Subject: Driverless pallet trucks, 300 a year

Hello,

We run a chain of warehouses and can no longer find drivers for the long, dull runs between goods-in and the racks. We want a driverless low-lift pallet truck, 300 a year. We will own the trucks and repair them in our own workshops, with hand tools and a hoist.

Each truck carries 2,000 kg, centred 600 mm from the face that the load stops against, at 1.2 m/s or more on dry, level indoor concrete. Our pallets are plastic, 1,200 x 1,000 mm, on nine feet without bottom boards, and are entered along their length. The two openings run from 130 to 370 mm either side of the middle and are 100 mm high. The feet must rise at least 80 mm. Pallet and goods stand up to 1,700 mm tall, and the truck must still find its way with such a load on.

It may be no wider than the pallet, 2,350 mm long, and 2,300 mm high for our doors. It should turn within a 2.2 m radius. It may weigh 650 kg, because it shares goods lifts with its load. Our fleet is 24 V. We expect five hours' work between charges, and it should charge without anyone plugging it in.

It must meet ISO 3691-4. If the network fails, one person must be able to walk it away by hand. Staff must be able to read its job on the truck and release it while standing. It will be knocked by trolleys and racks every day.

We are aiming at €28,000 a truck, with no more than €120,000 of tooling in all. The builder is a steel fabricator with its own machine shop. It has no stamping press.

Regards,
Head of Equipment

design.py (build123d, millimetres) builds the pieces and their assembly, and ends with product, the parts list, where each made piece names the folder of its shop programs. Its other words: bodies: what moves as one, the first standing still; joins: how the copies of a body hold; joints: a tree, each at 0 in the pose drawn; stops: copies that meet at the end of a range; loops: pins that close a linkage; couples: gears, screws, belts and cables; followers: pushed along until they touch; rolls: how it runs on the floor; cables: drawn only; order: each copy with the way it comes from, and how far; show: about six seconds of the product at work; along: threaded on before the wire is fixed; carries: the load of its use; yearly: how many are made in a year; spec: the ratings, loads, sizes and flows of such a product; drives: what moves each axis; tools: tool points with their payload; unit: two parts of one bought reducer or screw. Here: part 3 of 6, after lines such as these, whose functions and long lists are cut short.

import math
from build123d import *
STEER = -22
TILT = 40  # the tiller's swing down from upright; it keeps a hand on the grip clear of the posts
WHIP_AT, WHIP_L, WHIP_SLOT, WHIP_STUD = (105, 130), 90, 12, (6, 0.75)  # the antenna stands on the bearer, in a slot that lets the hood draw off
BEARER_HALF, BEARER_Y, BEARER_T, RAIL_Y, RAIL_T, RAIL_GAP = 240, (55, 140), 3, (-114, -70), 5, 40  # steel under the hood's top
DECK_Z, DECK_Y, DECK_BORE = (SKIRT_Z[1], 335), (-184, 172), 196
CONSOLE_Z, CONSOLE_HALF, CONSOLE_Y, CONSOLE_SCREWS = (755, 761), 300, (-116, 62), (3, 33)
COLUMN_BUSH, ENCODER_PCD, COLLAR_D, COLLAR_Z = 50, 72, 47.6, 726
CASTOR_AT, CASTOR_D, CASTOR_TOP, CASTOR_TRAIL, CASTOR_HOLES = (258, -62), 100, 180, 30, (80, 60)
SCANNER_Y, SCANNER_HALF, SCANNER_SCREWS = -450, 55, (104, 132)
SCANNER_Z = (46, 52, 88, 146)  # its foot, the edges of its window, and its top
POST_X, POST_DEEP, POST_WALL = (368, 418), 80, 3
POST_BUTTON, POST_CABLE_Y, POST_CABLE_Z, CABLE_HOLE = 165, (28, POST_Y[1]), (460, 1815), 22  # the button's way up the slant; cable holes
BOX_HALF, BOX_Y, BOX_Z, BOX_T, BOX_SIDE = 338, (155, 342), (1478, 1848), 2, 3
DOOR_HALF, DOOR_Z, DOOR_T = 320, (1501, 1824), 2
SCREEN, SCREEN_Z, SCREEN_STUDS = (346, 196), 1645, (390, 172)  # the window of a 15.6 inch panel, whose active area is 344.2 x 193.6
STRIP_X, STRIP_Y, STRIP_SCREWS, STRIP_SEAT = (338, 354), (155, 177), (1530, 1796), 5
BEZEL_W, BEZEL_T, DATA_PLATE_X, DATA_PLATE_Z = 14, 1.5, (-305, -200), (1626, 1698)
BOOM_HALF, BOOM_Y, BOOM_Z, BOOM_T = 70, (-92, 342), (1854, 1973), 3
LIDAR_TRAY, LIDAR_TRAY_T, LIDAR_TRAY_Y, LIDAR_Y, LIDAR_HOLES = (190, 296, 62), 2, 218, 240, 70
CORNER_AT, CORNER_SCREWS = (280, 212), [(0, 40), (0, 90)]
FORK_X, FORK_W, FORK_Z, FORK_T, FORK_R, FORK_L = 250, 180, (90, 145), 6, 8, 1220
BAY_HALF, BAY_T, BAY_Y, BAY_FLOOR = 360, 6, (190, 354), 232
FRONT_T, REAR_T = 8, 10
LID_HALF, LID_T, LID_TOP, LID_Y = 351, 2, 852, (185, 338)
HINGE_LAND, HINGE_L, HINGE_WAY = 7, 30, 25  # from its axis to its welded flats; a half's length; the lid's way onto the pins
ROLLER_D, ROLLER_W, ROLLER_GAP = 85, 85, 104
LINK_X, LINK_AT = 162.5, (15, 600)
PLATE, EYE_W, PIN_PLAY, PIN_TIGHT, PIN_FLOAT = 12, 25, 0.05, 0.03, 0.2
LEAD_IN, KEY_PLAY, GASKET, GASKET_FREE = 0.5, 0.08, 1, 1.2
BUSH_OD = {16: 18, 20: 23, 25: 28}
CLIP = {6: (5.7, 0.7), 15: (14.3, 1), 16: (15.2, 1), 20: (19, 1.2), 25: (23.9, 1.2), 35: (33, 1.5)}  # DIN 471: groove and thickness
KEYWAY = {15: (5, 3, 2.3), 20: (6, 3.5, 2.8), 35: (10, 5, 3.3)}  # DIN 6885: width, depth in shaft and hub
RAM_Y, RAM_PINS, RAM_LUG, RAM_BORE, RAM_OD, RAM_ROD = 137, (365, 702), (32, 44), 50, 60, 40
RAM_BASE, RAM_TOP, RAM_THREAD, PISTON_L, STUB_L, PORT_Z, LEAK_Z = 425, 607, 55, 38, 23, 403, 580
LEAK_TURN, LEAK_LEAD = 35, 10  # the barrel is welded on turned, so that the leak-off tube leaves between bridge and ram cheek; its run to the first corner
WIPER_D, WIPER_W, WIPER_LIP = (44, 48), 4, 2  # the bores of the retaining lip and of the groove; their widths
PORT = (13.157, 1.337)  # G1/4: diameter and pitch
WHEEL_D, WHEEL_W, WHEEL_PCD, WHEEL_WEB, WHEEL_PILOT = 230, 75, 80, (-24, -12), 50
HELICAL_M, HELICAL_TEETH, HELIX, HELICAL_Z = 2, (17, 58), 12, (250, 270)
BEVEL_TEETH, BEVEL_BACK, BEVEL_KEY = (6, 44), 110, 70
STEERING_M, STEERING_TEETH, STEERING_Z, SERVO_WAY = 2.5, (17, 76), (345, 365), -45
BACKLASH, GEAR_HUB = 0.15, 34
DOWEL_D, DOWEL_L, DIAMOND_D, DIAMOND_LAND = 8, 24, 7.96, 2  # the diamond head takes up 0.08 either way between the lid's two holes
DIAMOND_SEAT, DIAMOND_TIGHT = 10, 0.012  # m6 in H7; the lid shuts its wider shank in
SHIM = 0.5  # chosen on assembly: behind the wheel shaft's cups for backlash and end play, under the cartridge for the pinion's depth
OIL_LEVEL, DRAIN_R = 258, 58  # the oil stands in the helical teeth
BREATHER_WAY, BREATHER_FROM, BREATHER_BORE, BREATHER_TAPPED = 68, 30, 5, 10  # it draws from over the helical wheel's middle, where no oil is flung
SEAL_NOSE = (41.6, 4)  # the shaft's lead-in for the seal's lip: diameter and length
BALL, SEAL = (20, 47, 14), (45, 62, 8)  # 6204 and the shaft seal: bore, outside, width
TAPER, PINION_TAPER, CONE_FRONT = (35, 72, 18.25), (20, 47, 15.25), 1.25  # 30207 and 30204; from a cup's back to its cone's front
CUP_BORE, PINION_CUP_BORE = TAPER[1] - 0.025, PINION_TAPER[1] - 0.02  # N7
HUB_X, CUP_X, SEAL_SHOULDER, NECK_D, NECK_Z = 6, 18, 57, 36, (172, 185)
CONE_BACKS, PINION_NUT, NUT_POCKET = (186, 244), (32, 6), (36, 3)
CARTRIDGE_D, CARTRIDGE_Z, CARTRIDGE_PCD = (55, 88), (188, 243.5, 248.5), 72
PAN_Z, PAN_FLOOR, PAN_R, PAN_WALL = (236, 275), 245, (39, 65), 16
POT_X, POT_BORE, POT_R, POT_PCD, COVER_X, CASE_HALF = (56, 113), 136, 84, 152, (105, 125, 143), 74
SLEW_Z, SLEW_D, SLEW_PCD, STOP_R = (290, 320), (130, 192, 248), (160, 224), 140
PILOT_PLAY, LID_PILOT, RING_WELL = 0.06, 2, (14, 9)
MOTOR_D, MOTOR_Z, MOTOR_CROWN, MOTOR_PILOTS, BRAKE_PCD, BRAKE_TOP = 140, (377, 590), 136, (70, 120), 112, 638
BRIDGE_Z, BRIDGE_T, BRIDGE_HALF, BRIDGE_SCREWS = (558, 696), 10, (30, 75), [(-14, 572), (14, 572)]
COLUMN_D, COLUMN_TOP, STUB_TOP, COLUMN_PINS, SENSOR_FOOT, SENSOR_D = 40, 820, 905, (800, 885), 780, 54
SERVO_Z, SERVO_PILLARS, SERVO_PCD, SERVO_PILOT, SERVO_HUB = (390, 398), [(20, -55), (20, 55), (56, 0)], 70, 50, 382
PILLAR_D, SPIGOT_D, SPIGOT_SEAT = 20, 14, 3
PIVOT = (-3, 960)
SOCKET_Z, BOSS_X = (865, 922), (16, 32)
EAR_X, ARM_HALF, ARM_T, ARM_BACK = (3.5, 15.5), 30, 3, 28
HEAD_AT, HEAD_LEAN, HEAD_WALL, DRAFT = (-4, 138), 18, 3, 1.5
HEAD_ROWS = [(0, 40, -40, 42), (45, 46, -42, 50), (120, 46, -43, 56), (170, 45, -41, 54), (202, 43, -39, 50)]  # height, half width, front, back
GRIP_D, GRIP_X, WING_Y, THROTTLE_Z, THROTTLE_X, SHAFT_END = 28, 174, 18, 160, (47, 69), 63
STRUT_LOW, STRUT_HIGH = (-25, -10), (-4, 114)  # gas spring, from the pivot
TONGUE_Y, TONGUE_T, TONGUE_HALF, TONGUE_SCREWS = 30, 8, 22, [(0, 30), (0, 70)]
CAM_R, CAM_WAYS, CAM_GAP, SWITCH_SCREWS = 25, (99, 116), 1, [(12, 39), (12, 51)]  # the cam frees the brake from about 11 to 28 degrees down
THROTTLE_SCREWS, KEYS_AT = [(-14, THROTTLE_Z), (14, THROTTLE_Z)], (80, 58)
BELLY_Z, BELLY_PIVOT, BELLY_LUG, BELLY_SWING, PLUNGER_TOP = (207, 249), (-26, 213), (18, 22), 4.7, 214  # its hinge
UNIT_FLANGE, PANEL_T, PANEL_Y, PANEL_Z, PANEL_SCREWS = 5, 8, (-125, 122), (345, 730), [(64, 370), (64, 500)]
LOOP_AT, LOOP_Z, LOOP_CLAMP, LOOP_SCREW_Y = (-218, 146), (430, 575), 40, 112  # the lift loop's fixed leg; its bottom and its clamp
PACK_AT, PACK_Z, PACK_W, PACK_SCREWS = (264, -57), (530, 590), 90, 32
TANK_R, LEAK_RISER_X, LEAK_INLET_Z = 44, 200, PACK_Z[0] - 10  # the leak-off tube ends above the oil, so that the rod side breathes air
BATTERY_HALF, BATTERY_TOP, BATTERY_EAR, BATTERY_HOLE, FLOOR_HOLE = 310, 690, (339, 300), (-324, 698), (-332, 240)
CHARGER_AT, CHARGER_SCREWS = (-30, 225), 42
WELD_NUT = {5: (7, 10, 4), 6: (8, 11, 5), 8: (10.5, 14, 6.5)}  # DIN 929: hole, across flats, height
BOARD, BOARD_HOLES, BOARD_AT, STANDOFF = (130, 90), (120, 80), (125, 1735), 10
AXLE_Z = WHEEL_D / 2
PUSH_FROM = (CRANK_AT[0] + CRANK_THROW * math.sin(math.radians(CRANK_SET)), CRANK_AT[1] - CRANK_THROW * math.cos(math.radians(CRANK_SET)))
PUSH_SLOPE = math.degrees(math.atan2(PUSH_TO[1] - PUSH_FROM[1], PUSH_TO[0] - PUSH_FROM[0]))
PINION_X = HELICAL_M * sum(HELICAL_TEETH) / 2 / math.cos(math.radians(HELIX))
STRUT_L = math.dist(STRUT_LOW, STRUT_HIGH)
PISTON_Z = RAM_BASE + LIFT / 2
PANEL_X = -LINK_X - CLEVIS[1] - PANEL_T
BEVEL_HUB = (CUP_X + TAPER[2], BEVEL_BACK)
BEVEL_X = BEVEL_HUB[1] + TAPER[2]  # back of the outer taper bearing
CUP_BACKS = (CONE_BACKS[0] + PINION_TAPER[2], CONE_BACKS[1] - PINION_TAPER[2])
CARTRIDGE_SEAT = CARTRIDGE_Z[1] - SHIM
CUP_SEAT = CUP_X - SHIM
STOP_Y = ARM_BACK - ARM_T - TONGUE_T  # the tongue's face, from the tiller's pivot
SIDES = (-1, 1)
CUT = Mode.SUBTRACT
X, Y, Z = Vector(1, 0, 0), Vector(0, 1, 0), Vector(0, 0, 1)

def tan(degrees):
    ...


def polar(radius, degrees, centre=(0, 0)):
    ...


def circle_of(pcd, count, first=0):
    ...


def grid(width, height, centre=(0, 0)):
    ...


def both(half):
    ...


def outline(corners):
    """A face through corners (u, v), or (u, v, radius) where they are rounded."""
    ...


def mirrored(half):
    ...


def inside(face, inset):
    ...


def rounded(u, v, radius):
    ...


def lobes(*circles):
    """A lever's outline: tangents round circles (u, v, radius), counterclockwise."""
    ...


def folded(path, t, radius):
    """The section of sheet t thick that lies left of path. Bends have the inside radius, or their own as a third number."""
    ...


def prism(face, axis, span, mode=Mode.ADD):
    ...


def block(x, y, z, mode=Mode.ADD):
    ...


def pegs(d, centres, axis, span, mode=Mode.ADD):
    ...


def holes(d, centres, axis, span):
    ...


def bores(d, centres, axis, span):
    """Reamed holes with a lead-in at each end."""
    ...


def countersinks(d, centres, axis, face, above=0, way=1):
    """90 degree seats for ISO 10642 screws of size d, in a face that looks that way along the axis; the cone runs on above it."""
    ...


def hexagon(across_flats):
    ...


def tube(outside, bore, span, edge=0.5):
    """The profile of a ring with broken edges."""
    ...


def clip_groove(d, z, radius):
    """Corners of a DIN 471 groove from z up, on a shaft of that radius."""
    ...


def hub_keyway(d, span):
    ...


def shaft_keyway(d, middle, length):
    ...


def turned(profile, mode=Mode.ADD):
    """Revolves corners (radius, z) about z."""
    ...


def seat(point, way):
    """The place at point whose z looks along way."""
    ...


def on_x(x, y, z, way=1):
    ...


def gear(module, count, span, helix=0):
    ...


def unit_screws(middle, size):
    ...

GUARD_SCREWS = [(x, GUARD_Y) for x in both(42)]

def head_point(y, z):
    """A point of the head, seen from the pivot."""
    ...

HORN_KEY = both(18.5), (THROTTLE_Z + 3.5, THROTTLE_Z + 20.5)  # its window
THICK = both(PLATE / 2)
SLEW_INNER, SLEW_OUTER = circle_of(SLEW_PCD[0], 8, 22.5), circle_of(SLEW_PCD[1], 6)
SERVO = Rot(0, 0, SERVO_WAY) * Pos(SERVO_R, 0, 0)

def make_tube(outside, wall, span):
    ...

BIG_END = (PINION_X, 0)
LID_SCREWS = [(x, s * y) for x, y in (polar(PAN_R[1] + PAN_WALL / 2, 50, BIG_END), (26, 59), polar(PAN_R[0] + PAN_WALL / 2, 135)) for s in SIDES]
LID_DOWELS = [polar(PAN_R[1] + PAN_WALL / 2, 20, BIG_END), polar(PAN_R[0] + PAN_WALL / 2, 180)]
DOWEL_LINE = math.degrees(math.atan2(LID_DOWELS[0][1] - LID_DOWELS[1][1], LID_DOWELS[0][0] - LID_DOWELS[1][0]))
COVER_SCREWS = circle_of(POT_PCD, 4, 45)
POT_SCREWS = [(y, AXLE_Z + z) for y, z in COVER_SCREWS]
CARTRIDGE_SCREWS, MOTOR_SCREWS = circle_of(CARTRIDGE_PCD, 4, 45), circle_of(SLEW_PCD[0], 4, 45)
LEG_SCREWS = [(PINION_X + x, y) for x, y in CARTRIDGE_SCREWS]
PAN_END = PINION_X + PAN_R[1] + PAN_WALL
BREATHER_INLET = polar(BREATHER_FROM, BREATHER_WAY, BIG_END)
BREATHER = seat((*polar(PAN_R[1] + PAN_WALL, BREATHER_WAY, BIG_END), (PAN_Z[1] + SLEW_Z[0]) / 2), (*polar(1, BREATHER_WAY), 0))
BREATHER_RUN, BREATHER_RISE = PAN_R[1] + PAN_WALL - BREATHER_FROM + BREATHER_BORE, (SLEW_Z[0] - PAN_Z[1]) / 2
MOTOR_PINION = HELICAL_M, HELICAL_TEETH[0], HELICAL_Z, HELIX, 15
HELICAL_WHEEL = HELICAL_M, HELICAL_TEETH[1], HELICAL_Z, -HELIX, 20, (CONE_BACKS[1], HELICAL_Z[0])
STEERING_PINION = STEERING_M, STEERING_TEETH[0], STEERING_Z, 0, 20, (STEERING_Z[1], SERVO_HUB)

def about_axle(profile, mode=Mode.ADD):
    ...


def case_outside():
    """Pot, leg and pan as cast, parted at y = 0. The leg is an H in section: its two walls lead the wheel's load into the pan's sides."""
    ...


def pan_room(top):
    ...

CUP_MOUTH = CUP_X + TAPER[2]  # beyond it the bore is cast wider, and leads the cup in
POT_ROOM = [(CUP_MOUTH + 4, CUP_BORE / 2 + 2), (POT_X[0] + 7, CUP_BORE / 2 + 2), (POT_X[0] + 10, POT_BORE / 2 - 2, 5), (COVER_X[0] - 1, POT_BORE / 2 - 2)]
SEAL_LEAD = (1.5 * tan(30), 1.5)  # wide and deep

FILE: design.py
def make_gear_case():
    seal, shoulder, cup, pot, neck = SEAL[1] / 2, SEAL_SHOULDER / 2, CUP_BORE / 2, POT_BORE / 2, CARTRIDGE_D[0] / 2
    with BuildPart() as case:
        add(case_outside())
        add(pan_room(PAN_Z[1]), mode=CUT)
        about_axle([(HUB_X, 0), (HUB_X, seal + SEAL_LEAD[0]), (HUB_X + SEAL_LEAD[1], seal), (HUB_X + SEAL[2], seal), (HUB_X + SEAL[2], shoulder), (CUP_SEAT, shoulder), (CUP_SEAT, cup), (CUP_MOUTH, cup),
                    *POT_ROOM, (COVER_X[0] - 1, pot), (POT_X[1] - SEAL_LEAD[1], pot), (POT_X[1], pot + SEAL_LEAD[0]), (POT_X[1], 0)], CUT)
        holes(NECK_D, [BIG_END], "Z", NECK_Z)
        add(Pos(*BIG_END) * make_turned([(0, NECK_Z[1]), (neck, NECK_Z[1]), (neck, CARTRIDGE_SEAT - SEAL_LEAD[1]), (neck + SEAL_LEAD[0], CARTRIDGE_SEAT), (0, CARTRIDGE_SEAT)]), mode=CUT)
        holes(CARTRIDGE_D[1] + 2, [BIG_END], "Z", (CARTRIDGE_SEAT, PAN_FLOOR))
        holes(6, LEG_SCREWS, "Z", (CARTRIDGE_SEAT - 17, CARTRIDGE_SEAT))
        holes(8, LID_SCREWS, "Z", (PAN_Z[1] - 18, PAN_Z[1]))
        for d, place in zip((DOWEL_D, DIAMOND_SEAT), LID_DOWELS):
            holes(d, [place], "Z", (PAN_Z[1] - 14, PAN_Z[1]))
        holes(8, POT_SCREWS, "X", (POT_X[1] - 16, POT_X[1]))
        holes(10, [(0, OIL_LEVEL)], "X", (PAN_END - PAN_WALL - 1, PAN_END))  # filler and level plug
    return case.part


def make_pinion_cartridge():
    """Holds the pinion's two taper rollers back to back; they are preloaded on the bench."""
    (foot, seat_z, top), (lower, upper), bore = CARTRIDGE_Z, CUP_BACKS, PINION_CUP_BORE / 2
    plug, flange = (CARTRIDGE_D[0] - PIN_PLAY) / 2, CARTRIDGE_D[1] / 2
    with BuildPart() as cartridge:
        turned([(bore + LEAD_IN, foot), (plug - 1, foot), (plug, foot + 1), (plug, seat_z), (flange, seat_z), (flange, top), (bore + LEAD_IN, top), (bore, top - LEAD_IN),
                (bore, upper), (bore - 3, upper), (bore - 3, lower), (bore, lower), (bore, foot + LEAD_IN)])
        holes(6.6, CARTRIDGE_SCREWS, "Z", (seat_z, top))
        countersinks(6, CARTRIDGE_SCREWS, "Z", top)
    return cartridge.part


def make_pinion_shim():
    span = (CARTRIDGE_SEAT, CARTRIDGE_Z[1])
    with BuildPart() as shim:
        pegs(CARTRIDGE_D[1], [(0, 0)], "Z", span)
        holes(CARTRIDGE_D[0] + 1, [(0, 0)], "Z", span)
        holes(7, CARTRIDGE_SCREWS, "Z", span)
    return shim.part


def make_case_cover():
    (inner, flange, outer), plug, face = COVER_X, POT_BORE / 2 - 0.03, POT_X[1]
    with BuildPart() as cover:
        turned([(CUP_BORE / 2 + 1, inner), (plug - 1, inner), (plug, inner + 1), (plug, inner + 2), (65.6, inner + 2), (65.6, inner + 6), (plug, inner + 6), (plug, face), (POT_R, face), (POT_R, flange - 1),
                (POT_R - 1, flange), (51, flange), (42, outer), (0, outer), (0, outer - 10), (31, outer - 10), (31, BEVEL_X + SHIM), (CUP_BORE / 2, BEVEL_X + SHIM), (CUP_BORE / 2, inner + 1)])
        holes(9, COVER_SCREWS, "Z", (face, flange))
        holes(10, [(DRAIN_R, 0)], "Z", (inner, flange))
    return cover.part


def case_lid_blank(span):
    with BuildPart() as blank:
        prism(lobes((0, 0, SLEW_D[1] / 2), (*BIG_END, PAN_R[1] + PAN_WALL)), "Z", span)
        holes(MOTOR_PILOTS[0], [(0, 0)], "Z", span)
    return blank.part


def make_case_lid():
    """Faced on both sides; its boss centres the slewing ring. Its joint with the case, and the screws that reach the oil, are made up with liquid sealant."""
    lid, top, bore, boss = (PAN_Z[1], SLEW_Z[0]), SLEW_Z[0] + LID_PILOT, MOTOR_PILOTS[0] / 2, (SLEW_D[0] - PILOT_PLAY) / 2
    with BuildPart() as plate:
        add(case_lid_blank(lid))
        turned([(bore, lid[1]), (boss, lid[1]), (boss, top - LEAD_IN), (boss - LEAD_IN, top), (bore + 1, top), (bore, top - 1)])
        holes(NUT_POCKET[0], [BIG_END], "Z", (lid[0], lid[0] + NUT_POCKET[1]))
        holes(8, SLEW_INNER + LID_DOWELS, "Z", (lid[0], top))
        holes(10, [(STOP_R, 0)], "Z", lid)
        holes(9, LID_SCREWS, "Z", lid)
        countersinks(8, LID_SCREWS, "Z", lid[1], LID_PILOT)
        holes(BREATHER_BORE, [BREATHER_INLET], "Z", (lid[0], lid[0] + BREATHER_RISE))
        with Locations(BREATHER):
            Cylinder(BREATHER_BORE / 2, 2 * BREATHER_RUN, mode=CUT)
            Cylinder(4, 2 * BREATHER_TAPPED, mode=CUT)
    return plate.part


def make_wheel_shaft():
    """The seal's track is induction hardened, and plunge ground without lead."""
    r, pilot, (_, web), cone = TAPER[0] / 2, WHEEL_PILOT / 2 - 0.03, WHEEL_WEB, CUP_X + CONE_FRONT
    with BuildPart() as shaft:
        turned([(0, web - 8), (pilot - 1, web - 8), (pilot, web - 7), (pilot, web), (52, web), (52, 1), (51, 2), (SEAL[0] / 2, 2, 2), (SEAL[0] / 2, cone - SEAL_NOSE[1]), (SEAL_NOSE[0] / 2, cone), (r, cone),
                *clip_groove(35, BEVEL_X - CONE_FRONT, r), (r, BEVEL_X + 2.5), (r - 1, BEVEL_X + 3.5), (0, BEVEL_X + 3.5)])
        holes(10, circle_of(WHEEL_PCD, 5), "Z", (web, 2))
        shaft_keyway(35, sum(BEVEL_HUB) / 2, BEVEL_KEY)
    return shaft.part


def make_spacer(outside, bore, span):
    with BuildPart() as spacer:
        turned(tube(outside, bore, span))
    return spacer.part


def make_inner_spacer(stock=0):
    """Its length, ground to suit, sets the preload of the pinion's bearings."""
    cone = PINION_TAPER[2] - CONE_FRONT - stock
    return make_spacer(27, PINION_TAPER[0] + 0.2, (CONE_BACKS[0] + cone, CONE_BACKS[1] - cone))


def make_gear(module, count, span, helix, bore, hub=None):
    """A keyed gear; hub is the span of its boss."""
    with BuildPart() as wheel:
        gear(module, count, span, helix)
        if hub:
            pegs(GEAR_HUB, [(0, 0)], "Z", hub)
        through = (span[0] - 30, span[1] + 30)
        holes(bore, [(0, 0)], "Z", through)
        hub_keyway(bore, through)
    return wheel.part


def make_motor_pinion():
    return make_gear(*MOTOR_PINION)


def make_helical_wheel():
    return make_gear(*HELICAL_WHEEL)


def make_steering_pinion():
    return make_gear(*STEERING_PINION)


def ring_hub():
    bore, plug, foot = MOTOR_PILOTS[1] / 2, SLEW_D[0] / 2 - 0.03, SLEW_Z[1]
    return [(bore + 2, STEERING_Z[1]), (bore, STEERING_Z[1] - 2), (bore, foot - 4), (plug - 1, foot - 4), (plug, foot - 3), (plug, foot), (89, foot), (90, foot + 1), (90, STEERING_Z[0], 1)]


def make_ring_gear():
    """Its teeth are induction hardened; bore and spigot are ground afterwards."""
    with BuildPart() as ring:
        gear(STEERING_M, STEERING_TEETH[1], STEERING_Z)
        holes(170, [(0, 0)], "Z", STEERING_Z)
        turned([*ring_hub(), *[(91.5, z) for z in STEERING_Z]])
        holes(9, SLEW_INNER, "Z", (SLEW_Z[1], STEERING_Z[1]))
        holes(RING_WELL[0], SLEW_INNER, "Z", (STEERING_Z[1] - RING_WELL[1], STEERING_Z[1]))
        holes(8, MOTOR_SCREWS, "Z", (STEERING_Z[1] - 16, STEERING_Z[1]))
    return ring.part


def servo_plate_blank():
    near, far, nose = SERVO_PILLARS
    with BuildPart() as blank:
        prism(lobes((0, 0, 44), (*near, 12), (*nose, 12), (*far, 12)), "Z", SERVO_Z)
        holes(SERVO_PILOT + PILOT_PLAY, [(0, 0)], "Z", SERVO_Z)
        holes(6.6, circle_of(SERVO_PCD, 4, 45), "Z", SERVO_Z)
        holes(9, SERVO_PILLARS, "Z", SERVO_Z)
    return blank.part


def make_servo_plate():
    with BuildPart() as plate:
        add(servo_plate_blank())
        holes(SPIGOT_D, SERVO_PILLARS, "Z", (SERVO_Z[0], SERVO_Z[0] + SPIGOT_SEAT))
    return plate.part


def make_servo_pillar():
    """Its spigots, in the deck and in the servo plate, set the steering gears' centres."""
    (low, top), r, spigot, long = (DECK_Z[1], SERVO_Z[0]), PILLAR_D / 2, (SPIGOT_D - PILOT_PLAY) / 2, SPIGOT_SEAT - 0.5
    with BuildPart() as pillar:
        turned(tube(2 * spigot, 9, (low - long, top + long)))
        turned([(spigot, low), (r, low), (r, top), (spigot, top)])
    return pillar.part


def bridge_blank():
    (wide, half), (low, top) = BRIDGE_HALF, BRIDGE_Z
    with BuildPart() as blank:
        prism(folded([(half, low), (half, top), (-half, top), (-half, low)], BRIDGE_T, 12), "X", both(wide))
        holes(6.6, BRIDGE_SCREWS, "Y", both(half))
        holes(COLUMN_D + 0.4, [(0, 0)], "Z", (top - BRIDGE_T, top))
    return blank.part


def make_bridge():
    """Straddles brake and encoder, and carries the column. After welding its legs are bored true to the column, to sit on the motor's crown."""
    with BuildPart() as bridge:
        add(bridge_blank())
        holes(MOTOR_CROWN + PILOT_PLAY, [(0, 0)], "Z", (BRIDGE_Z[0], MOTOR_Z[1]))
    return bridge.part


def make_column():
    with BuildPart() as column:
        add(make_tube(COLUMN_D, 4, (BRIDGE_Z[1] - BRIDGE_T, COLUMN_TOP)))
        holes(8, [(0, COLUMN_PINS[0])], "X", both(COLUMN_D))
    return column.part


def make_socket():
    (low, top), bore = SOCKET_Z, COLUMN_D / 2 + 0.1
    with BuildPart() as socket:
        turned([(bore + 1, low), (26, low), (27, low + 1), (27, top - 24), (38.3, top - 15), (38.3, top - 1), (37.3, top), (0, top), (0, STUB_TOP), (bore, STUB_TOP), (bore, low + 1)])
        holes(8, [(0, COLUMN_PINS[1])], "X", both(30))
        holes(10, [(0, 11)], "Z", (STUB_TOP, top))
    return socket.part


# Tiller inside


def make_ear():
    """Its heel stops the arm upright, its toe at full tilt. The cam behind the toe works the tiller switch, so that the brake is on at both ends."""
    foot, (start, end) = SOCKET_Z[1] - PIVOT[1], CAM_WAYS
    toe = [polar(reach, TILT + 90, polar(STOP_Y, TILT)) for reach in (5, 14)]  # it stays out of the switch's range
    half = (end - start) / 2
    cam = [polar(CAM_R - 5, start), polar(CAM_R, start), (*polar(CAM_R / math.cos(math.radians(half)), end - half), CAM_R - 1), polar(CAM_R, end), polar(CAM_R - 5, end), (*polar(15, 170), 3)]
    with BuildPart() as plate:
        prism(outline([(-18, foot), (STOP_Y, foot), (STOP_Y, -14), (STOP_Y - 1.5, 5, 12), *toe, *cam, (-34, -2, 7), (-34, -18, 7), (-18, -22, 5)]), "X", THICK)
        bores(16, [(0, 0)], "X", THICK)
        bores(6, [STRUT_LOW], "X", THICK)
    return plate.part


def make_pivot_boss():
    return make_spacer(28, 22, BOSS_X)


def make_tiller_tongue():
    """The arm's backbone, welded along its whole length: the ears stop against it, and the head is screwed to it."""
    web = ARM_BACK - ARM_T
    knee = head_point(TONGUE_Y, 0)[1] - (web - head_point(TONGUE_Y, 0)[0]) / tan(HEAD_LEAN)
    with BuildPart() as tongue:
        prism(folded([(web, -30), (web, knee), head_point(TONGUE_Y, 84)], TONGUE_T, 12), "X", both(TONGUE_HALF))
        holes(3.5, SWITCH_SCREWS, "Y", (STOP_Y, web))
        with Locations(*[Location((x, *head_point(TONGUE_Y, z)), (HEAD_LEAN + 90, 0, 0)) for x, z in TONGUE_SCREWS]):
            Cylinder(3, 2 * TONGUE_T + 2, mode=CUT)
    return tongue.part


# Standard parts. Screws and nuts go on with medium threadlocker, and taper plugs and fittings with thread sealant.


def make_screw(d, length, head):
    """A shank, a head of the given profile, and its hexagon socket."""
    top, key = head[-1][1], {3: 2, 4: 2.5, 5: 3, 6: 4, 8: 5, 10: 6}[d]
    with BuildPart() as screw:
        turned([(0, -length), (0.4 * d, -length), (d / 2, 0.1 * d - length), *head, (0, top)])
        prism(hexagon(key), "Z", (top - 0.4 * d, top), CUT)
    return screw.part


def make_cap_screw(d, length):
    r = {3: 5.5, 4: 7, 5: 8.5, 6: 10, 8: 13, 10: 16}[d] / 2
    return make_screw(d, length, [(d / 2, 0), (r, 0), (r, 0.9 * d), (r - 0.1 * d, d)])


def make_button_screw(d, length):
    r = {4: 7.6, 5: 9.5, 6: 10.5, 8: 14}[d] / 2
    return make_screw(d, length, [(d / 2, 0), (r, 0), (r, 0.1 * d), (0.7 * r, 0.55 * d, 0.3 * d), (0.4 * d, 0.55 * d)])


def make_sunk_screw(d, length):
    return make_screw(d, length, [(d / 2, -0.62 * d), (1.12 * d, 0)])


def make_tapping_screw():
    with BuildPart() as screw:
        turned([(0, -13), (1.75, -10.2), (1.75, 0), (3.3, 0), (3.3, 2.9, 1.2), (0, 2.9)])
    return screw.part


def make_nut(d, across_flats, high):
    with BuildPart() as nut:
        prism(hexagon(across_flats), "Z", (0, high))
        holes(d, [(0, 0)], "Z", (0, high))
    return nut.part


def make_weld_nut(d):
    hole, across_flats, high = WELD_NUT[d]
    with BuildPart() as nut:
        add(make_nut(d, across_flats, high))
        add(make_tube(hole - 0.1, 0.7, (-0.7, 0)))  # pilot
    return nut.part


def make_oil_plug():
    with BuildPart() as plug:
        turned(tube(10, 0, (-8, 0)))
        prism(hexagon(5), "Z", (-4, 0), CUT)
    return plug.part


def make_breather():
    with BuildPart() as breather:
        turned([(1.5, -7), (4, -7), (4, 7), (5, 7), (5, 14, 1.5), (0, 14), (0, 9), (1.5, 9)])
        add(make_nut(8, 11, 5).moved(Pos(0, 0, 1)))
    return breather.part


def make_ring(outside, bore, span):
    return make_tube(outside, (outside - bore) / 2, span)


def make_turned(profile):
    with BuildPart() as part:
        turned(profile)
    return part.part


def make_o_ring(bore, cord):
    with BuildPart() as ring:
        Torus((bore + cord) / 2, cord / 2)
    return ring.part


def make_circlip(d):
    (groove, t), wide, lug = CLIP[d], 0.1 * d + 0.6, 0.1 * d + 2
    with BuildPart() as clip:
        pegs(groove + 1.6 * wide, [(0, 0.2 * wide)], "Z", (0, t))
        block(both(0.09 * d + lug), (-groove / 2 - lug, -0.3 * groove), (0, t))
        pegs(groove + 2 * lug, [(0, 0)], "Z", (0, t), Mode.INTERSECT)
        holes(groove, [(0, 0)], "Z", (0, t))
        block(both(0.09 * d), (-d - lug, 0), (0, t), CUT)
    return clip.part


def make_wear_strip():
    span = (PISTON_Z + 17.1, PISTON_Z + 26.8)
    with BuildPart() as strip:
        add(make_ring(RAM_BORE - 0.04, 47, span))
        block((0, RAM_BORE), both(1), span, CUT)
    return strip.part

def make_flanged_bush(d, length):
    r, t, flange = d / 2, (BUSH_OD[d] - d) / 2, d / 2 + (5 if d > 16 else 4)
    return make_turned([(r, t - length), (r + t, t - length), (r + t, 0), (flange, 0), (flange, t), (r, t)])


def make_key(d, length):
    wide = KEYWAY[d][0]
    with BuildPart() as key:
        prism(lobes(*[(s * (length - wide) / 2, 0, wide / 2) for s in SIDES]), "Z", (0, min(wide, 8)))
    return key.part


def make_spring_pin(d, length):
    with BuildPart() as pin:
        turned(tube(d, 0.6 * d, both(length / 2), 0.3))
        block((0, d), both(0.3), both(length / 2), CUT)
    return pin.part


def make_diamond_pin():
    """Its lands, on y, clock the case lid; its head is relieved along x, toward the round dowel."""
    r, half, land, shank = DIAMOND_D / 2, DOWEL_L / 2, DIAMOND_LAND / 2, (DIAMOND_SEAT + DIAMOND_TIGHT) / 2
    with BuildPart() as pin:
        turned([(0, half), (r, half), (r, DOWEL_L - 2), (r - 0.8, DOWEL_L), (0, DOWEL_L)])
        prism(mirrored([(land, -r), (land + r * tan(30), 0), (land, r)]), "Z", (half, DOWEL_L), Mode.INTERSECT)
        turned([(0, 0), (shank - 0.8, 0), (shank, 0.8), (shank, half), (0, half)])
    return pin.part


def make_taper_cup(size, wide, race):
    return make_turned([(race[0], 0), (size[1] / 2, 0), (size[1] / 2, wide), (race[1], wide)])


def make_taper_cone(size, wide, race):
    r = size[0] / 2
    return make_turned([(r, CONE_FRONT), (1.35 * r, CONE_FRONT), (race[0] + 0.2, 2), (race[1] - 0.3, wide), (1.4 * r, size[2]), (r, size[2])])


def make_pinion_nut():
    outside, high = PINION_NUT
    with BuildPart() as nut:
        turned([(10, 0), (13, 0), (outside / 2, 1.5), (outside / 2, high), (10, high)])
        with PolarLocations(outside / 2, 4):
            Box(4, 4, 2 * high, mode=CUT)
    return nut.part


def make_lip_seal(bore, outside, high, spread=0):
    """A U in section, open toward +z; its lips are spread beyond the gland that squeezes them."""
    r, R = bore / 2, outside / 2
    return make_turned([(r, 0), (R, 0), (R + spread, 0.7 * high), (R + spread, high), (R - 1.5, high), (R - 1.8, 0.45 * high), (r + 1.8, 0.45 * high), (r + 1.5, high), (r - spread, high), (r - spread, 0.7 * high)])


def make_wiper():
    """Its foot fills the groove under the head's retaining lip."""
    r, neck, foot, high = RAM_ROD / 2, WIPER_D[0] / 2 - 0.1, WIPER_D[1] / 2 + 0.2, WIPER_W - 0.1
    return make_turned([(r + 0.4, 0), (foot, 0), (foot, high), (neck, high), (neck, 5.5), (r + 0.3, 7), (r - 0.4, 7), (r + 0.4, high)])


def make_grommet(wall, hole=CABLE_HOLE):
    r = hole / 2
    return make_turned([(r - 1.5, 1.5), (r + 2, 1.5), (r + 2, 0), (r, 0), (r, -wall), (r + 0.7, -wall), (r - 0.3, -wall - 2), (r - 1.5, -wall - 2)])


def make_loop_clamp():
    (x, y), band = LOOP_AT, (LOOP_Z[1] - 10, LOOP_Z[1] + 10)
    with BuildPart() as clamp:
        pegs(2 * (PANEL_X - x) - 0.5, [LOOP_AT], "Z", band)
        block((PANEL_X - 2, PANEL_X), (LOOP_SCREW_Y - 8, y), band)
        holes(LOOP_CLAMP, [LOOP_AT], "Z", band)
        holes(5.5, [(LOOP_SCREW_Y, LOOP_Z[1])], "X", (x, PANEL_X))
    return clamp.part


def make_hinge_half(pin):
    with BuildPart() as half:
        turned([(0, -HINGE_L), (6, -HINGE_L, 4), (6, 0), *([(3.5, 0), (3.5, 22), (0, 22)] if pin else [(3.6, 0), (3.6, -23), (0, -23)])])
        block((4, HINGE_LAND), both(2), (4 - HINGE_L, 0))  # the flat that is welded
    return half.part


# Bought units of the drives


def make_drive_wheel():
    r, half, (outer, inner) = WHEEL_D / 2, WHEEL_W / 2, WHEEL_WEB
    with BuildPart() as wheel:
        turned([(WHEEL_PILOT / 2, outer), (86, outer, 6), (90, -half), (r, -half, 6), (r, half, 6), (90, half), (86, inner, 6), (WHEEL_PILOT / 2, inner)])
        holes(11, circle_of(WHEEL_PCD, 5), "Z", WHEEL_WEB)
    return wheel.part


def make_load_roller():
    r, half, seat_r, floor = ROLLER_D / 2, ROLLER_W / 2, BALL[1] / 2 - 0.007, ROLLER_W / 2 - BALL[2]
    return make_turned([(seat_r, -half), (r, -half, 3), (r, half, 3), (seat_r, half), (seat_r, floor), (20, floor), (20, -floor), (seat_r, -floor)])


def make_castor_plate():
    with BuildPart() as plate:
        prism(rounded(both(52), both(42), 10), "Z", (CASTOR_TOP - 6, CASTOR_TOP))
        pegs(64, [(0, 0)], "Z", (CASTOR_TOP - 18, CASTOR_TOP - 6))
        holes(9, grid(*CASTOR_HOLES), "Z", (CASTOR_TOP - 6, CASTOR_TOP))
        turned([(0, CASTOR_TOP - 34), (14, CASTOR_TOP - 34), (14, CASTOR_TOP - 28), (9.95, CASTOR_TOP - 28), (9.95, CASTOR_TOP - 18), (0, CASTOR_TOP - 18)])
    return plate.part


def make_castor_fork():
    top, axle = CASTOR_TOP - 18, (CASTOR_TRAIL, CASTOR_D / 2)
    with BuildPart() as fork:
        prism(outline([(-34, top), (-34, top - 40, 10), (axle[0] - 10, axle[1] - 16, 12), (axle[0] + 18, axle[1] - 10, 12), (52, top, 8)]), "X", both(27))
        block(both(21), (-40, 60), (0, top - 10), CUT)
        holes(20, [(0, 0)], "Z", (top - 10, top))
        pegs(28, [(0, 34)], "Z", (top - 52, top - 10))  # spring
        pegs(11.9, [axle], "X", both(27))
    return fork.part


def make_castor_wheel():
    return make_turned([(6, -20.5), (14, -20.5), (14, -14), (36, -14), (36, -20), (CASTOR_D / 2, -20, 5), (CASTOR_D / 2, 20, 5), (36, 20), (36, 14), (14, 14), (14, 20.5), (6, 20.5)])


def make_slewing_ring(inner):
    (low, top), race = SLEW_Z, SLEW_D[1] / 2 + (-0.05 if inner else 0.05)
    edge, foot = (SLEW_D[0] / 2, low) if inner else (SLEW_D[2] / 2, low + 2)
    with BuildPart() as ring:
        turned([(edge, foot), (race, foot), (race, low + 10), (race + 6, low + 16), (race, low + 22), (race, top), (edge, top)])
        holes(9 if inner else 8, SLEW_INNER if inner else SLEW_OUTER, "Z", SLEW_Z)
    return ring.part


def make_bevel_wheel():
    (front, back), r = BEVEL_HUB, TAPER[0] / 2
    with BuildPart() as wheel:
        turned([(r, front), (26, front), (26, PINION_X + 14), (42, PINION_X + 14), (42, PINION_X + 7.5), (64, PINION_X + 11.5), (64, COVER_X[0] - 2), (24, COVER_X[0] - 2), (24, back), (r, back)])
        hub_keyway(35, BEVEL_HUB)
    return wheel.part


def make_bevel_pinion():
    r, top, (lower, upper) = PINION_TAPER[0] / 2, HELICAL_Z[1], CONE_BACKS
    with BuildPart() as pinion:
        turned([(0, AXLE_Z + 42), (7, AXLE_Z + 42), (11, AXLE_Z + 64), (11, AXLE_Z + 67), (14, AXLE_Z + 67), (14, lower), (r + 0.006, lower), (r + 0.006, upper), (r, upper),
                (r, top + PINION_NUT[1]), (r - 1, top + PINION_NUT[1] + 1), (0, top + PINION_NUT[1] + 1)])
        shaft_keyway(20, top - 13, 20)
    return pinion.part


MOTOR_TERMINALS, NOSE_RING = [(-80, y, 530) for y in (-14, 0, 14)], PAN_Z[1] + 9


def make_motor_stator():
    (low, top), r, (nose, spigot), foot = MOTOR_Z, MOTOR_D / 2, (d / 2 - 0.03 for d in MOTOR_PILOTS), STEERING_Z[1]
    crown = MOTOR_CROWN / 2
    groove = [(r, NOSE_RING + dz) for r, dz in ((nose, -1.4), (33.4, -1.4), (33.4, 1.4), (nose, 1.4))]
    with BuildPart() as motor:
        turned([(12.6, PAN_Z[1] + 4), (nose - 1, PAN_Z[1] + 4), (nose, PAN_Z[1] + 5), *groove, (nose, 310), (spigot, foot - 6), (spigot, foot), (91, foot), (91, low), (r, low), (r, top - 36),
                (crown, top - 36), (crown, top - LEAD_IN), (crown - LEAD_IN, top), (12.6, top), (12.6, top - 45), (40.5, top - 45), (40.5, low + 35), (12.6, low + 35)])
        holes(9, MOTOR_SCREWS, "Z", (foot, low))
        block((-89, -r + 4), both(22), (490, MOTOR_TERMINALS[0][2] - 10))
        pegs(8, [t[:2] for t in MOTOR_TERMINALS], "Z", (500, MOTOR_TERMINALS[0][2]))
        for s in SIDES:
            holes(6, BRIDGE_SCREWS, "Y", (s * (crown - 16), s * crown))
        holes(6, circle_of(BRAKE_PCD, 3), "Z", (top - 10, top))
    return motor.part


def make_motor_rotor():
    (low, top), (tip, shoulder) = MOTOR_Z, HELICAL_Z
    with BuildPart() as rotor:
        turned([(0, tip - 2.6), (7.5, tip - 2.6), *clip_groove(15, tip - 1.1, 7.5), (7.5, shoulder), (12.5, shoulder), (12.5, low + 35.2), (40, low + 35.2), (40, top - 45.2), (12.5, top - 45.2),
                (12.5, top + 1), (10, top + 1), (10, BRAKE_TOP + 18), (0, BRAKE_TOP + 18)])
        shaft_keyway(15, sum(HELICAL_Z) / 2, 16)
        shaft_keyway(20, top + 11, 20)
    return rotor.part


ENCODER_SCREWS = [(0, y) for y in both(34)]


def make_brake():
    low = MOTOR_Z[1]
    with BuildPart() as brake:
        turned([(48, low), (64, low), (64, BRAKE_TOP), (14, BRAKE_TOP), (14, low + 22), (18, low + 22), (18, low + 11), (48, low + 11)])
        holes(6.6, circle_of(BRAKE_PCD, 3), "Z", (low, BRAKE_TOP))
        pegs(8.5, circle_of(BRAKE_PCD - 12, 2, 30), "Z", (BRAKE_TOP, BRAKE_TOP + 5))  # release screws, for towing
        holes(4, ENCODER_SCREWS, "Z", (BRAKE_TOP - 10, BRAKE_TOP))
    return brake.part


def make_brake_disc():
    low = MOTOR_Z[1]
    with BuildPart() as disc:
        turned([(10, low + 1), (47, low + 1), (47, low + 10.8), (17, low + 10.8), (17, low + 21), (10, low + 21)])
        hub_keyway(20, (low, low + 21))
    return disc.part


def make_motor_encoder():
    z = BRAKE_TOP
    with BuildPart() as encoder:
        turned([(10.3, z), (40, z), (40, z + 3), (29, z + 3), (29, z + 26, 3), (0, z + 26), (0, z + 20), (10.3, z + 20)])
        holes(4.5, ENCODER_SCREWS, "Z", (z, z + 3))
    return encoder.part


def make_steering_encoder():
    top = CONSOLE_Z[0]
    with BuildPart() as encoder:
        turned([(25, top - 24), (42, top - 24), (42, top), (25, top), (25, top - 5), (29, top - 5), (29, top - 19), (25, top - 19)])
        holes(4, circle_of(ENCODER_PCD, 3), "Z", (top - 9, top))
    return encoder.part


def make_torque_sensor():
    """Stands between column and tiller; the servo steers with the hand's torque. The cables pass through it."""
    r, stub, shoulder = SENSOR_D / 2, COLUMN_D / 2, SOCKET_Z[0]
    with BuildPart() as sensor:
        turned([(stub + 1, SENSOR_FOOT), (r, SENSOR_FOOT), (r, shoulder), (stub, shoulder), (stub, STUB_TOP - 1), (stub - 1, STUB_TOP), (15, STUB_TOP), (15, COLUMN_TOP),
                (stub + 0.1, COLUMN_TOP), (stub + 0.1, SENSOR_FOOT + 1)])
        holes(8, [(0, z) for z in COLUMN_PINS], "X", both(r))
    return sensor.part


SERVO_TOP = SERVO_Z[1] + 215


def make_servo():
    face = SERVO_Z[1]
    with BuildPart() as servo:
        turned([(12.6, face - 3), (SERVO_PILOT / 2, face - 3), (SERVO_PILOT / 2, face), (40, face), (40, face + 92), (0, face + 92), (0, face + 40), (20.2, face + 40), (20.2, face + 20), (12.6, face + 20)])
        prism(rounded(both(30), both(30), 6), "Z", (face + 92, SERVO_TOP))
        block((30, 42), both(12), (SERVO_TOP - 45, SERVO_TOP - 15))
        holes(6, circle_of(SERVO_PCD, 4, 45), "Z", (face, face + 12))
    return servo.part


def make_servo_shaft():
    face, tip = SERVO_Z[1], STEERING_Z[0]
    with BuildPart() as shaft:
        turned([(0, tip - 4), (10, tip - 4), *clip_groove(20, tip - 1.3, 10), (10, SERVO_HUB), (12.5, SERVO_HUB), (12.5, face + 20.1), (20, face + 20.1), (20, face + 39.9), (0, face + 39.9)])
        shaft_keyway(20, (tip + SERVO_HUB) / 2, 28)
    return shaft.part


PUMP_TOP = PACK_Z[1] + 140


def make_power_pack():
    half, (low, top) = PACK_W / 2, PACK_Z
    with BuildPart() as pack:
        block(both(half), both(half), PACK_Z)
        turned([(0, low - 140), (TANK_R, low - 140, 12), (TANK_R, low), (40, low), (40, PUMP_TOP, 6), (0, PUMP_TOP)])
        pegs(8, [(x, 0) for x in both(18)], "Z", (PUMP_TOP, PUMP_TOP + 8))
        pegs(34, [(-15, sum(PACK_Z) / 2)], "X", (-half - 42, -half))  # lowering solenoid
        pegs(19, [(0, sum(PACK_Z) / 2)], "Y", (half, half + 24))  # pressure port
        pegs(22, [(0, low - 25)], "X", (30, half + 12))  # filler and breather
        holes(8, [(x, sum(PACK_Z) / 2) for x in both(PACK_SCREWS)], "Y", (half - 15, half))
    return pack.part


def make_ram_fitting():
    with BuildPart() as fitting:
        turned([(3, -11), (PORT[0] / 2, -11), (PORT[0] / 2, 22), (3, 22)])
        add(make_nut(PORT[0], 19, 8).moved(Pos(0, 0, 1)))
    return fitting.part


def make_gas_spring(cylinder):
    """Drawn up z from the lower eye; the rod is below."""
    at, way = (STRUT_L, -1) if cylinder else (0, 1)
    with BuildPart() as half:
        prism(lobes((0, at, 6), (0, at + 8 * way, 3)), "X", both(3))
        if cylinder:
            turned([(3.05, at - 74), (7.5, at - 74, 1), (7.5, at - 10, 2), (0, at - 10), (0, at - 14), (3.05, at - 14)])
        else:
            pegs(6, [(0, 0)], "Z", (8, 78))
        holes(6.1, [(0, at)], "X", both(3))
    return half.part


# Bought electrics


def make_battery():
    y, top = (BAY_Y[0] + FRONT_T + 15, LID_Y[1] - 1), BATTERY_TOP
    with BuildPart() as battery:
        block(both(BATTERY_HALF), y, (BAY_FLOOR + FRONT_T, top))
        block(both(BATTERY_EAR[0] + 12), (BATTERY_EAR[1] - 15, BATTERY_EAR[1] + 15), (top, top + 5))
        holes(9, [(s * BATTERY_EAR[0], BATTERY_EAR[1]) for s in SIDES], "Z", (top, top + 5))
        block((BATTERY_HOLE[0] - 20, BATTERY_HOLE[0] + 40), (255, 282), (top - 12, top + 30))  # socket
        for x in both(BATTERY_HALF - 100):  # lifting eyes
            prism(outline([(x - 30, top), (x + 30, top), (x + 22, top + 50, 20), (x - 22, top + 50, 20)]), "Y", (sum(y) / 2 - 3, sum(y) / 2 + 3))
            holes(25, [(x, top + 26)], "Y", y)
    return battery.part


def make_unit(unit, studs=0, fins=0):
    """A cased unit on its flange, with power studs or cooling fins."""
    w, h, deep = unit[1]
    with BuildPart() as case:
        prism(rounded(both(w / 2), both(h / 2), 4), "Z", (0, UNIT_FLANGE))
        prism(rounded(both(w / 2 - 14), both(h / 2), 4), "Z", (UNIT_FLANGE, deep))
        holes(5.5, unit_screws((0, 0), unit[1]), "Z", (0, UNIT_FLANGE))
        for k in range(studs):
            pegs(9, [stud(unit, k, studs)], "Z", (deep - 5, deep + 8))
        for k in range(fins):
            x = (w - 50) * (k / (fins - 1) - 0.5)
            block((x - 3, x + 3), both(h / 2), (deep - 12, deep), CUT)
    return case.part


def stud(unit, k, count):
    return 0, (unit[1][1] - 36) * (k / (count - 1) - 0.5)


def make_panel_part(d, deep, head):
    """A switch or lamp on a threaded barrel; head is its profile in front of the panel."""
    return make_turned([(0, -deep), (d / 2, -deep), (d / 2, 0), *head, (0, head[-1][1])])


def make_push_in(hole, wall, deep, head):
    """A button whose skirt snaps behind the wall."""
    r, barb = hole / 2 - 0.05, -wall - 0.1
    with BuildPart() as button:
        turned([(0, -deep), (r - 1.8, -deep), (r - 1.8, 0), (r - 1, 0), (r - 1, barb - 4), (r - 0.3, barb - 4), (r + 0.4, barb - 0.5), (r + 0.4, barb), (r, barb), (r, 0), *head, (0, head[-1][1])])
        for k in range(4):
            with Locations(Rot(0, 0, 90 * k)):
                block((r - 1.5, r + 1), both(0.6), (barb - 4, 0), CUT)
    return button.part


def make_key_switch():
    with BuildPart() as switch:
        add(make_panel_part(22, 40, [(14.5, 0), (14.5, 7, 1.5), (10, 7), (10, 10)]))
        prism(outline([(-5, 10), (5, 10), (12, 30, 6), (-12, 30, 6)]), "Y", both(2))
    return switch.part


def make_mode_switch():
    """Its lock lies nearly flush in an upright plate."""
    with BuildPart() as switch:
        add(make_panel_part(22, 40, [(9, 0), (9, 4, 1)]))
        prism(rounded(both(13), both(19), 5), "Z", (0, 2.5))
        block(both(1), both(5), (-2, 4), CUT)
    return switch.part


def make_nose_lamp():
    with BuildPart() as lamp:
        pegs(12, [(0, 0)], "Z", (-22, 0))
        prism(lobes((-7, 0, 7), (7, 0, 7)), "Z", (0, 3))
        fillet(lamp.faces().sort_by(Axis.Z)[-1].edges(), 2)
    return lamp.part


def make_barrel_sensor(d, length):
    return make_turned(tube(d, 0, (-length, 0)))


def make_screen():
    w, h = SCREEN
    with BuildPart() as screen:
        block(both(SCREEN_STUDS[0] / 2 + 8), both(h / 2 + 14), (-3, 0))
        block(both(w / 2 + 10), both(h / 2 + 14), (-38, -3))
        holes(7.8, grid(*SCREEN_STUDS), "Z", (-3, 0))
    return screen.part


def make_screen_glass():
    with BuildPart() as glass:
        prism(rounded(both(SCREEN[0] / 2 - 0.5), both(SCREEN[1] / 2 - 0.5), 2), "Z", (0, DOOR_T))
    return glass.part


def make_screen_bezel():
    (w, h), span = SCREEN, (DOOR_T, DOOR_T + BEZEL_T)
    with BuildPart() as bezel:
        prism(rounded(both(w / 2 + BEZEL_W), both(h / 2 + BEZEL_W), 4), "Z", span)
        prism(rounded(both(w / 2 - 0.7), both(h / 2 - 0.7), 2), "Z", span, CUT)
    return bezel.part


def make_data_plate():
    face = BOX_Y[0] - DOOR_T
    with BuildPart() as plate:
        prism(rounded(DATA_PLATE_X, DATA_PLATE_Z, 2), "Y", (face - 0.8, face))
    return plate.part


def make_whip_antenna():
    return make_panel_part(WHIP_STUD[0], BEARER_T, [(5, 0), (5, 8), (3, 14), (2, WHIP_L, 1.5)])


STRIP_MIDDLE = sum(STRIP_Y) / 2 + 2


def make_strip_channel():
    with BuildPart() as channel:
        block((0, STRIP_X[1] - STRIP_X[0]), (STRIP_Y[0] - STRIP_MIDDLE + 6, STRIP_Y[1] - STRIP_MIDDLE), (BOX_Z[0] + 2, BOX_Z[1] - 2))
        holes(4.5, [(0, z) for z in STRIP_SCREWS], "X", (0, STRIP_SEAT))
        holes(8, [(0, z) for z in STRIP_SCREWS], "X", (STRIP_SEAT, STRIP_X[1] - STRIP_X[0]))
    return channel.part


def make_strip_lens():
    wide, front = STRIP_X[1] - STRIP_X[0], STRIP_Y[0] - STRIP_MIDDLE
    with BuildPart() as lens:
        prism(outline([(2, front + 6), (2, front, 4), (wide - 2, front, 4), (wide - 2, front + 6)]), "Z", (BOX_Z[0] + 2, BOX_Z[1] - 2))
    return lens.part


def make_post_cap():
    """Its fins, which take up the tube's tolerance, are drawn as one face."""
    wide, seat_in = (POST_X[1] - POST_X[0]) / 2, POST_WALL - 0.04
    with BuildPart() as cap:
        prism(rounded(both(wide), both(POST_DEEP / 2), 2 * POST_WALL), "Z", (0, 2))
        prism(rounded(both(wide - seat_in), both(POST_DEEP / 2 - seat_in), 2 * POST_WALL - seat_in), "Z", (-14, 0))
        prism(rounded(both(wide - POST_WALL - 2), both(POST_DEEP / 2 - POST_WALL - 2), 1), "Z", (-14, 0), CUT)
    return cap.part


def make_tube_plug(outside, wall):
    r, seat_r = outside / 2, outside / 2 - wall + 0.04
    return make_turned([(0, 2), (r, 2, 1), (r, 0), (seat_r, 0), (seat_r, -11), (r - wall - 1, -12), (r - wall - 2, -12), (r - wall - 2, 0), (0, 0)])


def make_lidar_base():
    with BuildPart() as base:
        prism(rounded(both(46), both(46), 10), "Z", (0, 62))
        holes(5, grid(LIDAR_HOLES, LIDAR_HOLES), "Z", (0, 10))
    return base.part


def make_camera():
    half = BOOM_HALF - BOOM_T
    with BuildPart() as camera:
        prism(rounded((-34, 22), both(17), 6), "X", both(half))
        holes(15, [(x, 0) for x in (-42, 0, 42)], "Y", (-34, -31))
        for s in SIDES:
            holes(4, [(y, 0) for y in both(10)], "X", (s * (half - 9), s * half))
    return camera.part


def make_guard_lidar():
    with BuildPart() as lidar:
        prism(rounded(both(50), both(37), 10), "Z", (0, 6))
        turned([(0, 6), (35, 6), (35, 18), (31, 40, 8), (0, 40)])
        holes(4.5, [(x, 0) for x, _ in GUARD_SCREWS], "Z", (0, 6))
    return lidar.part


def make_corner_lidar():
    head = make_turned([(0, 118), (30, 118), (34, 138), (36, 138), (36, 148, 3), (0, 148)])
    with BuildPart() as lidar:
        prism(rounded((0, 40), both(40), 5), "Z", (10, 118))
        add(Pos(22, 0, 0) * head)
        pegs(16, [(0, 25), (0, 88)], "X", (40, 52))  # capped sockets
        pegs(7, [(9, 58)], "Y", both(42))  # the case's screw heads
        holes(4, CORNER_SCREWS, "X", (0, 9))
    return lidar.part


def make_floor_scanner():
    foot, sill, brow, top = SCANNER_Z
    with BuildPart() as scanner:
        prism(rounded(both(SCANNER_HALF), both(50), 8), "Z", (brow, top))
        turned([(0, foot), (44, foot), (44, sill), (34, brow), (0, brow)])
        for s in SIDES:
            holes(5, [(0, z) for z in SCANNER_SCREWS], "X", (s * (SCANNER_HALF - 10), s * SCANNER_HALF))
    return scanner.part


def make_charging_plate():
    with BuildPart() as plate:
        prism(rounded(both(35), both(52), 6), "Z", (0, 8))
        for s in SIDES:
            block((s * 6, s * 28), both(32), (8, 12))
        holes(6.6, [(0, y) for y in both(CHARGER_SCREWS)], "Z", (0, 8))
    return plate.part


def make_standoff():
    with BuildPart() as standoff:
        prism(hexagon(5.5), "Z", (0, STANDOFF))
        pegs(3, [(0, 0)], "Z", (-6, 0))
        holes(3, [(0, 0)], "Z", (STANDOFF - 6, STANDOFF))
    return standoff.part


# Bought parts of the tiller


def make_throttle_unit():
    with BuildPart() as unit:
        block(both(24), both(16), (THROTTLE_Z - 16, THROTTLE_Z + 16))
        holes(4, THROTTLE_SCREWS, "Y", (7, 16))
        holes(8.1, [(0, THROTTLE_Z)], "X", both(24))
        holes(20.2, [(0, THROTTLE_Z)], "X", both(8.1))
    return unit.part


def make_throttle_shaft():
    with BuildPart() as shaft:
        pegs(8, [(0, 0)], "X", both(SHAFT_END))
        pegs(20, [(0, 0)], "X", both(8))
        for s in SIDES:
            block((s * THROTTLE_X[0], s * SHAFT_END), both(4), (3, 5), CUT)
            holes(3, [(0, 0)], "X", (s * (SHAFT_END - 8), s * SHAFT_END))
    return shaft.part


def make_encoder_ring():
    """Its collar slides on the column, and a set screw holds it."""
    top, r, collar = CONSOLE_Z[0], COLUMN_D / 2 + 0.03, COLLAR_D / 2
    with BuildPart() as ring:
        turned([(r, COLLAR_Z - 5), (collar, COLLAR_Z - 5), (collar, top - 18), (28, top - 18), (28, top - 6), (r, top - 6)])
        holes(4, [(0, COLLAR_Z)], "Y", (-collar, 0))
    return ring.part


def make_set_screw(d, length):
    return make_screw(d, length, [(d / 2, 0)])


def make_hole_plug(d, wall):
    r = d / 2
    return make_turned([(0, 1.2), (r + 1.5, 1.2, 1), (r + 1.5, 0), (r, 0), (r, -wall), (r + 0.4, -wall), (r - 0.5, -wall - 2), (r - 1.2, -wall - 2), (r - 1.2, 0), (0, 0)])


def make_belly_switch():
    """Its groove is held between the shells of the head."""
    under = -HEAD_WALL - 0.35
    return make_turned([(0, -17), (12, -17), (12, under), (8, under), (8, 0), (11, 0), (11, 6), (4.05, 6), (4.05, -5), (6.1, -5), (6.1, -12), (0, -12)])


def make_belly_plunger():
    return make_turned([(0, -8), (6, -8), (6, -5), (4, -5), (4, PLUNGER_TOP - HEAD_ROWS[-1][0]), (0, PLUNGER_TOP - HEAD_ROWS[-1][0])])


def make_horn_key():
    """Its bezel bears on the cover, and a leg on each side snaps behind it."""
    (across_key, up_key), face = HORN_KEY, -41.4
    middle = sum(up_key) / 2
    with BuildPart() as key:
        prism(inside(rounded(*HORN_KEY, 3), -1.5), "Y", (-46, face))
        fillet(key.faces().sort_by(Axis.Y)[0].edges(), 2)
        prism(inside(rounded(*HORN_KEY, 3), 0.05), "Y", (face, -24))
        for s in SIDES:
            x = across_key[1] - 0.05
            block((s * (x - 2), s * x), (face, -24), (middle - 4, middle + 4), CUT)
            leg = [(x - 1, face), (x, face), (x, -37.6), (x + 0.6, -37.6), (x + 0.6, -37), (x - 0.3, -33), (x - 1, -33)]
            prism(outline([(s * u, v) for u, v in leg]), "Z", (middle - 3, middle + 3))
    return key.part


def make_tiller_switch():
    """Its nose looks at the cam on the ear."""
    low = CAM_R + CAM_GAP
    with BuildPart() as switch:
        block((8, 16), (STOP_Y - 20, STOP_Y), (low + 7, low + 30))
        block((8, 16), (STOP_Y - 20, STOP_Y - 12), (low, low + 7))
        holes(3, SWITCH_SCREWS, "Y", (STOP_Y - 7, STOP_Y))
    return switch.part


# Places

HERE = Location()
STEERED = Rot(0, 0, STEER)
TILLER = STEERED * Pos(0, *PIVOT)
HEAD = TILLER * Location((0, *HEAD_AT), (HEAD_LEAN, 0, 0))
STRUT = TILLER * Location((0, *STRUT_LOW), (-math.degrees(math.atan2(STRUT_HIGH[0] - STRUT_LOW[0], STRUT_HIGH[1] - STRUT_LOW[1])), 0, 0))
AXLE = STEERED * on_x(0, 0, AXLE_Z)
LAYSHAFT = STEERED * Location((*BIG_END, 0), (0, 0, 180 / HELICAL_TEETH[1]))
DOWELS = [STEERED * Location((*p, PAN_Z[1] - DOWEL_L / 2 - LEAD_IN), (0, 0, DOWEL_LINE)) for p in LID_DOWELS]  # the diamond pin's shank ends under the joint
STEERING_RATIO = STEERING_TEETH[1] / STEERING_TEETH[0]
SERVO_SHAFT = SERVO * Rot(0, 0, 180 + 180 / STEERING_TEETH[0] - (STEER - SERVO_WAY) * STEERING_RATIO)
RAM = Pos(0, RAM_Y, 0)
RAM_TURNED = RAM * Rot(0, 0, LEAK_TURN)
LEAK_OFF = RAM_TURNED * seat((0, -RAM_OD / 2, LEAK_Z), -Y)
PACK = Pos(*PACK_AT, 0)
FORKS, LINKS = both(FORK_X), both(LINK_X)
RODS = [Location((x, *PUSH_FROM), (PUSH_SLOPE - 90, 0, 0)) for x in FORKS]
